Home sewers who put in zippers and cover piping need the stitch right beside the teeth or cord. Many of their machines have a needle that can't be moved sideways, so the foot must adjust instead. We want an adjustable zipper foot for low-shank household machines: a narrow sole that can be set on either side of the needle, locked with bare fingers, and that follows the cloth over seams.

It replaces the machine's own foot, using the machine's screw. It works indoors among lint, oil and damp fingers, must not rust in a drawer, and must have nothing that snags cloth. We expect to sell 200,000 a year.

We make sewing and haberdashery hardware. In house or close by we have turning, plastic moulding, presswork, wire forming, die casting, milling, cold heading, heat treatment, grinding and plating, and we buy standard fasteners.

| Item | Target or limit |
|---|---|
| Presser bar | 6 to 7 mm across; flat on its left, 2.8 to 3.2 mm from its centre |
| Machine's screw | 3.5 mm, through the flat |
| Screw centre to underside of sole | 17 to 20 mm |
| Needle | 13.3 mm ahead of the bar's centre, within 1 mm of it sideways |
| Clearance round a 1.1 mm needle | 0.1 mm or more |
| Stitch to teeth or cord | 1 mm or less |
| Sideways adjustment | 10 mm or more |
| Width at the cloth | 8 mm or less |
| Tilt over seams | 8° or more each way |
| Side force without slip | 25 N |
| Force to shift when released | 3 N or less; no drop or rattle |
| Presser force | 10 to 30 N; 50 N without lasting bend |
| Room from the bar's centre | 25 mm behind, 40 mm to the right |
| Mass | 25 g or less |
| Factory cost | 0.80 US dollars or less |

The designer's answer:

**What the needle and the presser bar dictate**

1. **Sole positions.** A needle notch 2.1 mm deep takes a 1.1 mm needle with 1.0 mm beside it, and the needle ends flush with the sole's edge. With a 6.8 mm sole, the needle then stands 3.4 − 0.55 = 2.85 mm from the sole's middle. Reaching both notches takes 5.7 mm. The needle's 2 mm spread and the bar's 0.4 mm bring that to 8.1 mm. I choose 11.4 mm of travel, which also covers the 10 mm asked.

2. **Loads.** The cloth pushes the sole up with 10 to 30 N, and 50 N is the overload. The sole hangs ahead of the bar and to one side, so this force bends and twists everything above it. Cloth dragged sideways adds 25 N.

**Where the slide can go**

3. **High, behind the presser bar.** A slide just above the sole would be short and direct. But the claws that hold the machine's screw end 11.5 mm above the underside, and the hinge ears take 6.9 mm of that. The 4.6 mm left is too low for a 10 mm slide bar. So the bar lies behind the presser bar, and a leg runs down and forward under the bracket to the sole.

4. **Friction, with no steps.** Detents would give fixed positions, but cords come in all thicknesses. A lead screw would set finely, but it adds threaded parts and many turns for 11.4 mm. One thumb screw through a slot locks anywhere with fewer parts.

**Holding the foot to the machine**

5. **Bracket.** It is one sheet of S355 steel, 1.5 mm thick and 28 mm long. Two claws 4.5 mm high, with a 4 mm gap, straddle the 3.5 mm screw. The web rests behind the presser bar and the claws lie on its flat. A zinc casting of the same section would be cheap, but by estimate the claw roots come near the steel's yield at 50 N, which is too much for zinc.

6. **Height.** I set 18 mm from screw to underside. Within the allowed band, a short foot leaves more lift for thick piping.

**Making the bar slide without cocking**

7. **Square seat between flared lips.** The web is flat for only 7.6 mm between its lip bends. A 10 mm bar would ride on the lips and stand about 0.5 mm off the web. A milled seat 10.15 mm high lets it lie flat and gives it shoulders to run along, with 0.15 mm of play. The lower lip reaches far enough left to guide the bar over 14 mm at the left stop. With only 8 mm, a push at the sole would take 2.7 N instead of 1.3 N, and the play would move the sole by 0.6 mm instead of 0.4 mm.

8. **Slide bar and leg.** One strip of S355, 1.8 mm thick, has a single right-angle bend, so the leg stands on edge. Its arm is 3.3 mm high. At 50 N and a 13.5 mm lever, 675 N mm / 3.15 mm³ = 214 MPa, allowing for its rounded edges. Lying flat, the same section would see 675 / 1.72 = 392 MPa, above the 355 MPa yield. The curve of the throat raises the stress to an estimated 280 MPa, still to be tested.

9. **Stops.** The screw's tapped collar, 4.5 mm across, stands 0.7 mm into a closed slot 15.9 mm long. The slot's ends set the travel and keep the bar captive.

**Locking with fingers, sliding without a rattle**

10. **Clamp.** I assume 0.15 N m from light fingers on an 11 mm head. An M3 thread gives 150 / (0.08 + 0.23 + 0.33) = 234 N. Two faces at a friction of 0.15 hold 70 N. The collar also lengthens the thread to 2.2 mm of metal, about four turns.

11. **Washer.** The screw's shoulder face is 5.6 mm across and the slot's rounded mouth 5.35 mm, so alone it would catch only 0.1 mm each side. A 9 mm washer bridges the slot.

12. **Shoulder.** It is 9.3 mm long, which brings the head just behind the leg's rear edge, where fingers can turn it. Its diameter is only 6 mm: a full 11 mm knob would add 4.9 g and use up the mass allowance.

13. **Spring.** Half a turn opens 0.25 mm under the shoulder. A spring round it, 11.7 mm free, still presses with 1.2 N/mm × 2.15 mm = 2.6 N. The bar drags with 2.6 × 0.15 × 2 = 0.8 N, and neither drops nor rattles. Twice the stiffness would double the drag, and bring a push at the sole to 2.7 N of the 3 N allowed.

**A sole that climbs seams**

14. **Hinge.** A rigid sole would ride up on a seam and lose the cloth. This one rocks on a 1.7 mm pin, 4.5 mm above the underside. Toe up it stops at 15.8°, floor against the leg's nose; toe down at 9.6°, heel against the arm.

15. **Sole.** It is 35 mm long and 2 mm thick at the toe, with toe and heel raised, thick ears and a notch in each edge. That mix of thicknesses suits die-cast zinc. The fork between the ears is slit to 2.0 mm for the 1.8 mm leg, since a cast slot needs draft. Each notch is 4 mm long and 2.1 mm deep. Toe up, it moves 1 mm forward, and a round notch 1.6 mm deep would let the needle touch on a 6 mm bar. The pin stands 6.6 mm behind the notch's centre, which keeps the notch clear of the ears.

**Making 200,000 a year**

- **Bracket:** progressive die, then one milling pass for the seat. It needs one sheet thickness, bend reliefs and a collar drawn from the hole's own metal.
- **Slide bar:** progressive die. The strips beside the slot are 2.6 mm wide, more than the sheet's thickness, and the slot stays clear of the bend.
- **Sole:** hot-chamber die casting with 1.5° of draft; then slit, drill both ears in line, tumble and polish.
- **Pin:** headed from C10C wire and staked.
- **Thumb screw:** cold headed from C10C, with thread and knurl rolled. Turning it from 11 mm bar would cut away about 60 % of the metal.
- **Spring:** coiled from spring-hard stainless 304 wire, 0.7 mm thick.
- **Bought:** large M3 washer, ISO 7093, zinc plated.
- **Finish:** nickel, 6 µm on the bracket, slide bar, pin and thumb screw, and 8 µm over copper on the sole.

**Putting it together**

1. Plate the pieces and check the sole's underside and notches for burrs.
2. Put the leg's nose between the ears, push the pin in from the right and stake its tail with a shim in the fork. Check that the sole rocks.
3. Lay the bar in its seat from behind, with the leg under the web.
4. Put spring and washer on the screw; its tip stands out 1.1 mm and just reaches the bracket's collar. Press lightly and run it in.
5. Check height, travel, lock and needle clearance on a dummy presser bar.

**Check against the brief**

- **Presser bar and screw:** met; the 4 mm gap takes the 3.5 mm screw. The claw tips stand clear of the bar, by about 0.5 mm on a 7 mm one, so the web and the machine's screw do the locating.
- **Screw to underside:** met, 18.0 mm; about 17.5 mm with all play taken up.
- **Needle position:** met; the notch centre lies 13.1 to 13.6 mm ahead, depending on the bar.
- **Needle clearance:** met for play and tilt. Of the 1.0 mm beside the needle, the hinge's play takes 0.3 mm and a bar that turns in its seat 0.4 mm, which leaves 0.3 mm. At 15.8° toe up on a 6 mm bar, nearly 0.2 mm remains behind the needle. A hard side pull also springs the leg, which may take only 0.2 mm of the 0.3 mm. That spring has to be worked out, and the leg stiffened if it takes more. A needle that strikes zinc can break and throw its tip, so the clearance must also be tried with 25 N at the sole.
- **Stitch to teeth:** 0.55 mm as set, and 0.83 mm where a tall cord meets the pin's head, but missed once play moves the sole outward: 0.55 + 0.3 + 0.4 = 1.25 mm. The sloped shoulder described below would bring this to 0.85 mm. At the pin's head the fork's 0.2 mm of play would still give 1.03 mm, so the head must be sunk into its ear.
- **Adjustment:** met, 11.4 mm.
- **Width:** met, 6.8 mm; 7.1 mm over the pin's head.
- **Tilt:** met, 15.8° and 9.6°.
- **Side force:** met in line with the bar, where the clamp holds 70 N, but missed at the sole. There, 20.7 mm lower, 25 N can turn the bar through its play, which moves the sole by up to 0.4 mm before the seat's shoulders hold it. The screw pulls square to that play, so before release one shoulder of the seat must be sloped for the clamp to wedge the bar tight, and 25 N tried at the sole. The slope has to be worked out so that the bar neither stands off the web when clamped nor sticks when released.
- **Shifting force:** met by these sums, 0.8 N pushed in line with the bar. Pushed at the sole near the left stop, where the lower lip guides over 14 mm, it takes 0.8 / (1 − 0.3 × 18.7 / 14) = 1.3 N, still to be measured with the sloped seat.
- **50 N without lasting bend:** missed at the toe-up stop, otherwise to be tested. The claw roots may start to yield from about 54 N, which is a thin margin. The sole's neck between the notches is 2.6 mm wide. With the sole level, its toe carries about 24 N, and the neck sees 24 × 6.1 / 1.4 = 105 MPa. At the toe-up stop the toe can carry all 50 N, which gives 218 MPa, near the yield of zinc. There the force has a 25.8 mm lever on the leg's arm, and 50 × 25.8 / 3.15 = 410 MPa is above the steel's 355 MPa yield. It also loads the claw roots harder. Even the everyday 30 N gives the arm 246 MPa here, or about 320 MPa with the throat's curve; fatigue and the claw roots at 30 N are still to be worked out. Before release, the arm, the sole's neck and the claw roots must be made stronger, and 50 N tried at this stop.
- **Room:** met, 21 mm behind and 32 mm to the right.
- **Mass:** met, 21 g.
- **Cost:** not costed; pieces, plating and assembly must be priced against the 0.80 US dollars before release. Two stampings, one casting, two headed pieces, one spring and a single bought washer serve it.
- **Rust and snags:** to be tested; plating, rounded edges and a polished underside serve them.

One more weak spot: under a heavy presser load the bar can turn through its play and shift the sole by up to 0.4 mm. The sloped shoulder must stop this too, at 50 N. Until it does, the user should tighten the screw with the foot down, so that the play is already taken up, and then turn the needle past the sole by hand.

The model doesn't have the sloped shoulder yet: both shoulders of its seat are square. Nor does it have the stronger arm, neck and claw roots, or the sunk pin head.

design.py (build123d, millimetres) builds the pieces and their assembly, and ends with product, the parts list, where each made piece names the folder of its shop programs. Its other words: bodies: what moves as one, the first standing still; joins: how the copies of a body hold; joints: a tree, each at 0 in the pose drawn; after: joints that move first; holds_by: the pair that keeps a setting, or hand, or load; stops: copies that meet at the end of a range; springs: their two ends; order: each copy with the way it comes from, and how far; show: about six seconds of the product at work; stands: false if it is held, hung or bolted down; mounted: what a wall, door or bench holds; set: formed after fitting; comes_out: pulls right out; part_of: the larger machine; carries: the load of its use; yearly: how many are made in a year; spec: the ratings, loads, sizes and flows of such a product.

FILE: design.py
"""Adjustable zipper foot for low-shank sewing machines. The toe points to +x, the slide runs along y."""
from math import cos, radians, sin, tan

from build123d import *


# Low-shank standard: the claws wrap a presser bar of 6 to 7 and straddle its 3.5 mounting screw
shank_height = 18
claw_h, claw_gap = 4.5, 4
claw_reach, claw_tip, claw_angle, claw_tip_r = 6.6, 3.6, 45, 1.8
claw_bend_r, tip_bend_r = 1.2, 1.2
gap_end, gap_r = 2.9, 1.2  # the gap between the claws runs on past their bend

# Bracket: origin on the web's front face, the claws' outer face and the channel's middle
web_t, web_l, web_under, tab_w = 1.5, 28, 4.6, 6
channel_h = 7.6  # between the bends of the lips
lip_l, lip_angle, lip_bend_r, lip_corner_r = 4, 45, 1.2, 1.2
top_lip_y, low_lip_y, notch_r = 6.5, 10, 0.8
relief_l, relief_r = 2.5, 1.2  # the relief beside the lower lip reaches the start of its bend
seat_play = 0.15  # square shoulders in the roots of the flared lips keep the bar from turning
screw_y, thread_d, thread_pitch = 18.2, 3, 0.5
dish_d, dish_depth, mouth_d = 6, 0.15, 3.4
collar_d, collar_h = thread_d + web_t, 0.7  # tapped collar, runs in the slot
edge_r = 0.3

# Slide bar: origin on the bar's front face, the leg's outer face and the slot's middle
slot_play, fork_play = 0.25, 0.2  # round the collar, and beside the leg
bar_t, bar_h, bar_l, bar_corner_r, slot_w = 1.8, 10, 26.4, 1.2, collar_d + slot_play
leg_y, leg_back, leg_w, leg_top = 10.2, 11.8, 6.3, 4.3
arm_h, arm_over_pin, pin_x = 3.3, 1.8, 11.5
throat_r, nose_r, nose_front = 3.5, 6, 2.8
bar_bend_r, knee_r = 1.5, 6.5
nose_under, nose_back, nose_corner_r, eye_d = 2.7, 4, 0.9, 1.8
travel = 11.4  # set by the slot's length

# Sole: origin on its underside, below the pin
sole_w, sole_t, heel_t, sole_r, sole_draft = 6.8, 2, 2.2, 0.7, 1.5
toe_x, toe_l, toe_angle, toe_w, toe_r = 11.5, 8.1, 20, 3.4, 1.5
heel_x, heel_l, heel_angle, heel_r = 10.3, 5.2, 19, 1.3
ramp_r, root_r = 4, 0.4
ear_h, ear_back, ear_front, ear_lean, ear_r = 6.9, 4.8, 3, 7, 1.2
fork_w, fork_edge_r = bar_t + fork_play, 0.4
cast_fork_w, fork_draft = 1.5, 1.5  # as cast, before it is slit to size
fork_floor, fork_r, fork_back, fork_front = 1.3, 8, 1.5, 0.5  # the floor is flat under the pin and runs out in the saw's arcs
needle_x, needle_notch_l, needle_notch_depth, needle_notch_r, needle_corner_r = 6.6, 4, 2.1, 0.8, 1  # clears a 1.1 needle, also at full tilt
pin_h, pin_hole_d, pin_sink_d = 4.5, 1.8, 2.2
sole_pitch = 5
toe_up, toe_down = 15.8, 9.6  # from level, until floor meets nose and heel meets arm

# Pin: headed at the right, staked into the left ear's countersink
pin_d, pin_stake_d, pin_rim = 1.7, 2.1, 0.1
pin_head_d, pin_head_h = 2.5, 0.4
pin_seat = sole_w / 2 - pin_h * tan(radians(sole_draft))  # from the middle to an ear's face

# Thumb screw: origin on the shoulder's face
head_d, head_h, head_chamfer, head_bevel = 11, 4, 0.4, 0.8
knurl_teeth, knurl_depth = 84, 0.15
shoulder_d, shoulder_l, neck_chamfer = 6, 9.3, 0.2
washer_d, washer_bore, washer_t = 9, 3.2, 0.8  # ISO 7093 M3, bridges the slot and seats the spring
spring_d, spring_wire, spring_coils = 8, 0.7, 4.5
tip_proud, tip_chamfer = 0.2, 0.3
thread_l = washer_t + bar_t + web_t + tip_proud
unscrew = tip_proud + web_t + collar_h
spring_free = shoulder_l + unscrew  # the spring is spent just as the thread lets go

# Ratings, N and N m
presser_load, side_load, finger_torque = 50, 25, 0.25

# Places
claw_z = channel_h / 2 - claw_h - claw_gap / 2  # the mounting screw, from the slot's middle
claw_bottom, seat_h = claw_z - claw_gap / 2 - claw_h, bar_h + seat_play
drop = shank_height - claw_z - pin_h  # from the slot's middle down to the pin
pin_z = pin_h * cos(radians(sole_pitch)) + toe_x * sin(radians(sole_pitch))
axis_z = pin_z + drop
pin_at = (pin_x - web_t, leg_y + bar_t / 2, pin_z)
washer_at = (-web_t - bar_t, screw_y, axis_z)
shoulder_at = (-web_t - bar_t - washer_t, screw_y, axis_z)
slot_l, slot_y = travel + collar_d, screw_y - leg_y + travel / 2


def polar(start, length, angle):
    return start[0] + length * cos(radians(angle)), start[1] + length * sin(radians(angle))


def outline(corners):
    """A face through corners (x, y, radius)."""
    with BuildSketch() as face:
        Polygon(*[c[:2] for c in corners], align=None)
        for x, y, r in corners:
            if r:
                fillet(face.vertices().sort_by_distance((x, y, 0))[0], r)
    return face.sketch


def bent(points, radii, t):
    """The section of a sheet along its middle line, with the inside radius of each bend."""
    with BuildSketch() as face:
        with BuildLine():
            FilletPolyline(*points, radius=[r + t / 2 for r in radii])
        trace(line_width=t)
    return face.sketch


def sharp_edges(part):
    """The edges at which two faces meet in a corner."""
    faces = part.faces()
    def is_sharp(edge):
        normals = [f.normal_at(edge @ 0.5) for f in faces if edge in f.edges()]
        return len(normals) == 2 and normals[0].get_angle(normals[1]) > 20
    return part.edges().filter_by(is_sharp)


def web_corners():
    """The web's lower edge (y, z, radius), from the lower claw to the relief beside the lower lip."""
    return [(tab_w, claw_bottom, notch_r), (tab_w, -web_under, notch_r), (low_lip_y - relief_l, -web_under, relief_r),
            (low_lip_y - 2 * notch_r, -channel_h / 2, relief_r)]


def make_bracket():
    mid, bend_y = web_t / 2, web_t + claw_bend_r
    lip_root = channel_h / 2 + (lip_bend_r + mid) * tan(radians(lip_angle / 2))
    lip_x, lip_z = polar((-mid, lip_root), lip_l, 90 + lip_angle)
    tip = polar((claw_reach, mid), claw_tip, claw_angle)
    with BuildPart() as p:
        # Channel, with both lips cut back at the left
        with BuildSketch(Plane.XZ.offset(-web_l)):
            add(bent([(lip_x, lip_z), (-mid, lip_root), (-mid, -lip_root), (lip_x, -lip_z)], [lip_bend_r] * 2, web_t))
        extrude(amount=web_l - bend_y)
        with BuildSketch(Plane.YZ):
            with Locations((0, channel_h)):
                RectangleRounded(2 * top_lip_y, channel_h, notch_r)
            with Locations((0, -channel_h)):
                RectangleRounded(2 * low_lip_y, channel_h, notch_r)
        extrude(amount=-channel_h, mode=Mode.SUBTRACT)
        # The web's lower left part, and the claws
        with BuildSketch(Plane.YZ):
            add(outline([(bend_y, 0, 0), (bend_y, claw_bottom, 0), *web_corners(), (low_lip_y, -channel_h / 2, 0), (low_lip_y, 0, 0)]))
        extrude(amount=-web_t)
        with BuildSketch(Plane.XY.offset(claw_bottom)):
            add(bent([(-mid, bend_y + mid), (-mid, mid), (claw_reach, mid), tip], [claw_bend_r, tip_bend_r], web_t))
        extrude(amount=2 * claw_h + claw_gap)
        with BuildSketch(Plane.YZ):
            with Locations((0, claw_z)):
                RectangleRounded(2 * gap_end, claw_gap, gap_r)
        extrude(amount=claw_reach, both=True, mode=Mode.SUBTRACT)
        with Locations((claw_reach, 0, claw_z)):
            Box(2 * claw_tip, 2 * tab_w, claw_gap, mode=Mode.SUBTRACT)
        # Corners of the blank, then its tumbled edges
        across = p.edges().filter_by(GeomType.LINE).filter_by(lambda e: abs(e.length - web_t) < 1e-4)
        fillet(across.filter_by(lambda e: e.center().X > tip[0] - 0.01), claw_tip_r)
        fillet(across.filter_by(lambda e: e.center().X < lip_x + 0.01), lip_corner_r)
        fillet(sharp_edges(p.part), edge_r)
        # Square seat for the bar
        with Locations((-web_t, 0, 0)):
            Box(bar_t, web_l, seat_h, align=(Align.MAX, Align.MIN, Align.CENTER), mode=Mode.SUBTRACT)
        # Tapped collar, and the dish and mouth that it draws into the front
        with BuildSketch(Plane.YZ.offset(-web_t)):
            with Locations((screw_y, 0)):
                Circle(collar_d / 2)
        extrude(amount=-collar_h)
        with Locations(Plane.YZ * Pos(screw_y, 0)):
            CounterSinkHole(thread_d / 2, mouth_d / 2)
            Cone(mouth_d / 2, dish_d / 2, dish_depth, align=(Align.CENTER, Align.CENTER, Align.MAX), mode=Mode.SUBTRACT)
    return p.part


def leg_corners():
    """The leg's outline (x, z, radius), from the bar's upper edge round the nose to its lower edge."""
    under, nose, front = arm_over_pin - drop, -nose_under - drop, leg_w - leg_back
    return [(front, bar_h / 2, knee_r), (-leg_back, leg_top, bar_corner_r), (-leg_back, under, knee_r),
            (pin_x - nose_back, under, throat_r / 2), (pin_x - nose_back / 2, nose, nose_corner_r), (pin_x + nose_front, nose, nose_corner_r),
            (pin_x + nose_front, under + arm_h, nose_r), (front, under + arm_h, throat_r), (front, -bar_h / 2, notch_r)]


def make_slide_bar():
    mid, bend_x = bar_t / 2, -bar_t - bar_bend_r
    with BuildPart() as p:
        with BuildSketch(Plane.XZ):
            add(outline(leg_corners() + [(bend_x, -bar_h / 2, 0), (bend_x, bar_h / 2, 0)]))
        extrude(amount=-bar_t)
        with BuildSketch():
            add(bent([(bend_x - mid, mid), (-mid, mid), (-mid, bar_l)], [bar_bend_r], bar_t))
        extrude(amount=bar_h / 2, both=True)
        fillet(p.edges().filter_by(Axis.X).group_by(Axis.Y)[-1], bar_corner_r)
        with BuildSketch(Plane.YZ):
            with Locations((slot_y, 0)):
                SlotOverall(slot_l, slot_w)
        extrude(amount=-bar_t, mode=Mode.SUBTRACT)
        fillet(sharp_edges(p.part), edge_r)
        with Locations(Plane.XZ * Pos(pin_x, -drop)):
            Hole(eye_d / 2)
    return p.part


def underside(rise, reach):
    """The sole's underside (x, z) from heel to toe, offset upward by rise, with ramps that run out by reach."""
    heel, toe = (-heel_x + rise * tan(radians(heel_angle / 2)), rise), (toe_x - rise * tan(radians(toe_angle / 2)), rise)
    return [polar(heel, reach, 180 - heel_angle), heel, toe, polar(toe, reach, toe_angle)]


def sole_casting():
    low, front, rear = (underside(rise, toe_l + ramp_r) for rise in (0, sole_t, heel_t))
    lean, w = tan(radians(ear_lean)), sole_w / 2
    with BuildPart() as p:
        # Plan, with a needle notch in each edge
        with BuildSketch() as plan:
            half = [(-heel_x - heel_l, w, heel_r), (toe_x, w, 2 * ramp_r), (toe_x + toe_l, toe_w / 2, toe_r)]
            add(outline([(x, -y, r) for x, y, r in half] + half[::-1]))
            with Locations((needle_x, w), (needle_x, -w)):
                RectangleRounded(needle_notch_l, 2 * needle_notch_depth, needle_notch_r, mode=Mode.SUBTRACT)
            fillet(plan.vertices().filter_by(lambda v: abs(v.X - needle_x) < needle_notch_l and abs(v.Y) > w - 0.01), needle_corner_r)
        extrude(amount=ear_h + 1)
        draft(p.faces().filter_by(Plane.XY, reverse=True), Plane.XY, sole_draft)
        # Side view: heel, ears and toe
        with BuildSketch(Plane.XZ):
            add(outline([(*low[0], 0), (*low[1], ramp_r), (*low[2], ramp_r), (*low[3], 0), (*front[3], 0), (*front[2], ramp_r - sole_t),
                         (ear_front, sole_t, root_r), (ear_front - lean * (ear_h - sole_t), ear_h, ear_r),
                         (lean * (ear_h - heel_t) - ear_back, ear_h, ear_r), (-ear_back, heel_t, root_r),
                         (*rear[1], ramp_r - heel_t), (*rear[0], 0)]))
        extrude(amount=sole_w, both=True, mode=Mode.INTERSECT)
        fillet(sharp_edges(p.part), sole_r)
        # Fork as cast, with a rounded mouth
        with BuildSketch(Plane.YZ.offset(ear_front + root_r)):
            floor = heel_t + root_r
            mouth = cast_fork_w / 2 + (ear_h - floor) * tan(radians(fork_draft))
            half = [(cast_fork_w / 2, floor, 0), (mouth, ear_h, fork_edge_r), (w, ear_h, 0), (w, ear_h + 1, 0)]
            add(outline(half + [(-y, z, r) for y, z, r in half[::-1]]))
        extrude(amount=-ear_front - ear_back - 2 * root_r, mode=Mode.SUBTRACT)
    return p.part


def make_sole():
    with BuildPart() as p:
        add(sole_casting())
        with BuildSketch(Plane.XZ):
            with Locations(((fork_front - fork_back) / 2, fork_floor + fork_r)):
                SlotCenterToCenter(fork_front + fork_back, 2 * fork_r)
        extrude(amount=fork_w / 2, both=True, mode=Mode.SUBTRACT)
        with Locations(Plane.XZ.offset(pin_seat) * Pos(0, pin_h)):
            CounterSinkHole(pin_hole_d / 2, pin_sink_d / 2, counter_sink_angle=90)
    return p.part


def pin_head():
    """Half the section (r, z) of the pin's flat head."""
    head, top = pin_head_d / 2, -pin_seat - pin_head_h
    return [(0, top), (head - pin_rim, top), (head, top + pin_rim), (head, -pin_seat), (pin_d / 2, -pin_seat)]


def make_pin():
    r, stake, apex = pin_d / 2, pin_stake_d / 2, pin_seat - pin_sink_d / 2
    with BuildPart() as p:
        with BuildSketch(Plane.XZ):
            Polygon(*pin_head(), (r, apex + r), (stake, apex + stake), (stake, pin_seat + pin_rim), (0, pin_seat + pin_rim), align=None)
        revolve(axis=Axis.Z)
    return p.part


def head_profile():
    """Half the section (r, z) of the thumb screw's shoulder and head."""
    s, h, top = shoulder_d / 2, head_d / 2, shoulder_l + head_h
    return [(s - neck_chamfer, 0), (s, neck_chamfer), (s, shoulder_l - neck_chamfer), (s + neck_chamfer, shoulder_l), (h - head_bevel, shoulder_l),
            (h, shoulder_l + head_bevel), (h, top - head_chamfer), (h - head_chamfer, top), (0, top)]


def make_thumb_screw():
    r = thread_d / 2
    with BuildPart() as p:
        with BuildSketch(Plane.XZ):
            Polygon((0, -thread_l), (r - tip_chamfer, -thread_l), (r, tip_chamfer - thread_l), (r, 0), *head_profile(), align=None)
        revolve(axis=Axis.Z)
        with BuildSketch(Plane.XY.offset(shoulder_l)):
            with PolarLocations(head_d / 2, knurl_teeth):
                RegularPolygon(knurl_depth, 4)
        extrude(amount=head_h, mode=Mode.SUBTRACT)
    return p.part


def make_spring():
    with BuildPart() as p:
        with BuildSketch():
            Circle(spring_d / 2)
            Circle(spring_d / 2 - spring_wire, mode=Mode.SUBTRACT)
        extrude(amount=shoulder_l)
    return p.part


def make_washer():
    with BuildPart() as p:
        with BuildSketch():
            Circle(washer_d / 2)
            Circle(washer_bore / 2, mode=Mode.SUBTRACT)
        extrude(amount=washer_t)
    return p.part


if __name__ == "__main__":
    rearward = (0, -90, 0)
    assembly = Compound(children=[
        Location((0, 0, axis_z)) * make_bracket(),  # Bracket-1
        Location((-web_t, leg_y, axis_z)) * make_slide_bar(),  # Slide bar-1
        Location(pin_at, (0, sole_pitch, 0)) * Pos(0, 0, -pin_h) * make_sole(),  # Sole-1
        Location(pin_at, (90, 0, 0)) * make_pin(),  # Pin-1
        Location(washer_at, rearward) * make_washer(),  # Washer-1
        Location(shoulder_at, rearward) * make_spring(),  # Spring-1
        Location(shoulder_at, rearward) * make_thumb_screw(),  # Thumb screw-1
    ])

product = {
    "name": "Adjustable zipper foot",
    "yearly": 200000,
    "part_of": "sewing machine",
    "stands": False,
    "mounted": ["Bracket-1"],  # only by its two claws, under the machine's screw
    "pieces": {
        "Bracket": {"folder": "bracket", "material": "structural steel S355", "finish": "nickel",  # cold-forming strip S355MC
                    "threads": [{"male": False, "d": thread_d, "pitch": thread_pitch, "from": [0, screw_y, 0], "to": [-web_t - collar_h, screw_y, 0]}]},
        "Slide bar": {"folder": "slide_bar", "material": "structural steel S355", "finish": "nickel"},  # cold-forming strip S355MC
        "Sole": {"folder": "sole", "material": "zinc", "finish": "nickel"},
        "Pin": {"folder": "pin", "material": "cold-heading steel C10C", "finish": "nickel", "set": True},
        "Thumb screw": {"folder": "thumb_screw", "material": "cold-heading steel C10C", "finish": "nickel",
                        "threads": [{"male": True, "d": thread_d, "pitch": thread_pitch, "from": [0, 0, -thread_l], "to": [0, 0, -thread_pitch]}]},
        "Spring": {"folder": "spring", "material": "stainless steel 304", "finish": "stainless steel"},
        "Washer": {"bought": "large washer ISO 7093-1 M3, 200 HV", "material": "steel", "finish": "zinc steel", "grams": 0.35},
    },
    "bodies": {"frame": ["Bracket-1", "Washer-1", "Spring-1"], "screw": ["Thumb screw-1"], "slide": ["Slide bar-1"], "sole": ["Sole-1", "Pin-1"]},
    "joins": [["Pin-1", "Sole-1", "stake"]],
    "joints": [
        {"name": "loosen", "type": "screw", "on": "frame", "moves": "screw", "at": shoulder_at, "axis": [-1, 0, 0], "pitch": thread_pitch,
         "range": [0, round(360 * unscrew / thread_pitch)], "comes_out": True},
        {"name": "shift", "type": "slide", "on": "frame", "moves": "slide", "at": washer_at, "axis": [0, 1, 0], "range": [-travel, 0],
         "after": {"loosen": 180}, "holds_by": ["Washer-1", "Slide bar-1"]},  # the web grips the bar's other face too
        {"name": "pitch", "type": "hinge", "on": "slide", "moves": "sole", "at": pin_at, "axis": [0, 1, 0],
         "range": [-toe_up - sole_pitch, toe_down - sole_pitch], "holds_by": "load"},
    ],
    "stops": [
        {"joint": "loosen", "at": 0, "between": ["Thumb screw-1", "Washer-1"]},
        {"joint": "shift", "at": 0, "between": ["Slide bar-1", "Bracket-1"]},
        {"joint": "shift", "at": -travel, "between": ["Slide bar-1", "Bracket-1"]},
        {"joint": "pitch", "at": -toe_up - sole_pitch, "between": ["Sole-1", "Slide bar-1"]},
        {"joint": "pitch", "at": toe_down - sole_pitch, "between": ["Sole-1", "Slide bar-1"]},
    ],
    "springs": [{"copy": "Spring-1", "from": ["frame", shoulder_at], "to": ["screw", [shoulder_at[0] - shoulder_l, screw_y, axis_z]]}],
    "order": [
        {"put": ["Bracket-1"]},
        {"group": "foot", "steps": [{"put": ["Slide bar-1"]}, {"put": ["Sole-1"], "from": [0, 0, -1], "travel": 10}, {"put": ["Pin-1"], "from": [0, 1, 0], "travel": 10}]},
        {"put": ["@foot"], "from": [-1, 0, 0], "travel": 40},
        {"group": "clamp", "steps": [{"put": ["Thumb screw-1"]}, {"put": ["Spring-1"], "from": [1, 0, 0], "travel": 15},
                                     {"put": ["Washer-1"], "from": [1, 0, 0], "travel": 10}]},
        {"put": ["@clamp"], "from": [-1, 0, 0], "travel": 20},
    ],
    "show": [
        {"move": {"loosen": 180}, "seconds": 0.8},
        {"move": {"shift": -travel, "pitch": -sole_pitch}, "seconds": 1.4},
        {"move": {"shift": -travel / 3}, "seconds": 0.9},
        {"move": {"loosen": 0}, "seconds": 0.8},
        {"move": {"pitch": -toe_up - sole_pitch}, "seconds": 0.7},
        {"move": {"pitch": toe_down - sole_pitch}, "seconds": 0.9},
        {"move": {"pitch": -sole_pitch}, "seconds": 0.5},
    ],
    "carries": [{"on": ["Sole-1"], "newtons": presser_load, "way": [0, 0, 1]}],
    "spec": {"grams": 21,
             "loads": [{"on": "Sole-1", "newtons": presser_load, "way": [0, 0, 1], "at": [pin_at[0], pin_at[1], pin_z - pin_h]},
                       {"on": "Slide bar-1", "newtons": side_load, "way": [0, -1, 0], "at": [-web_t - bar_t / 2, leg_y + bar_l, axis_z]},
                       {"joint": "loosen", "newton_metres": finger_torque}]},
}
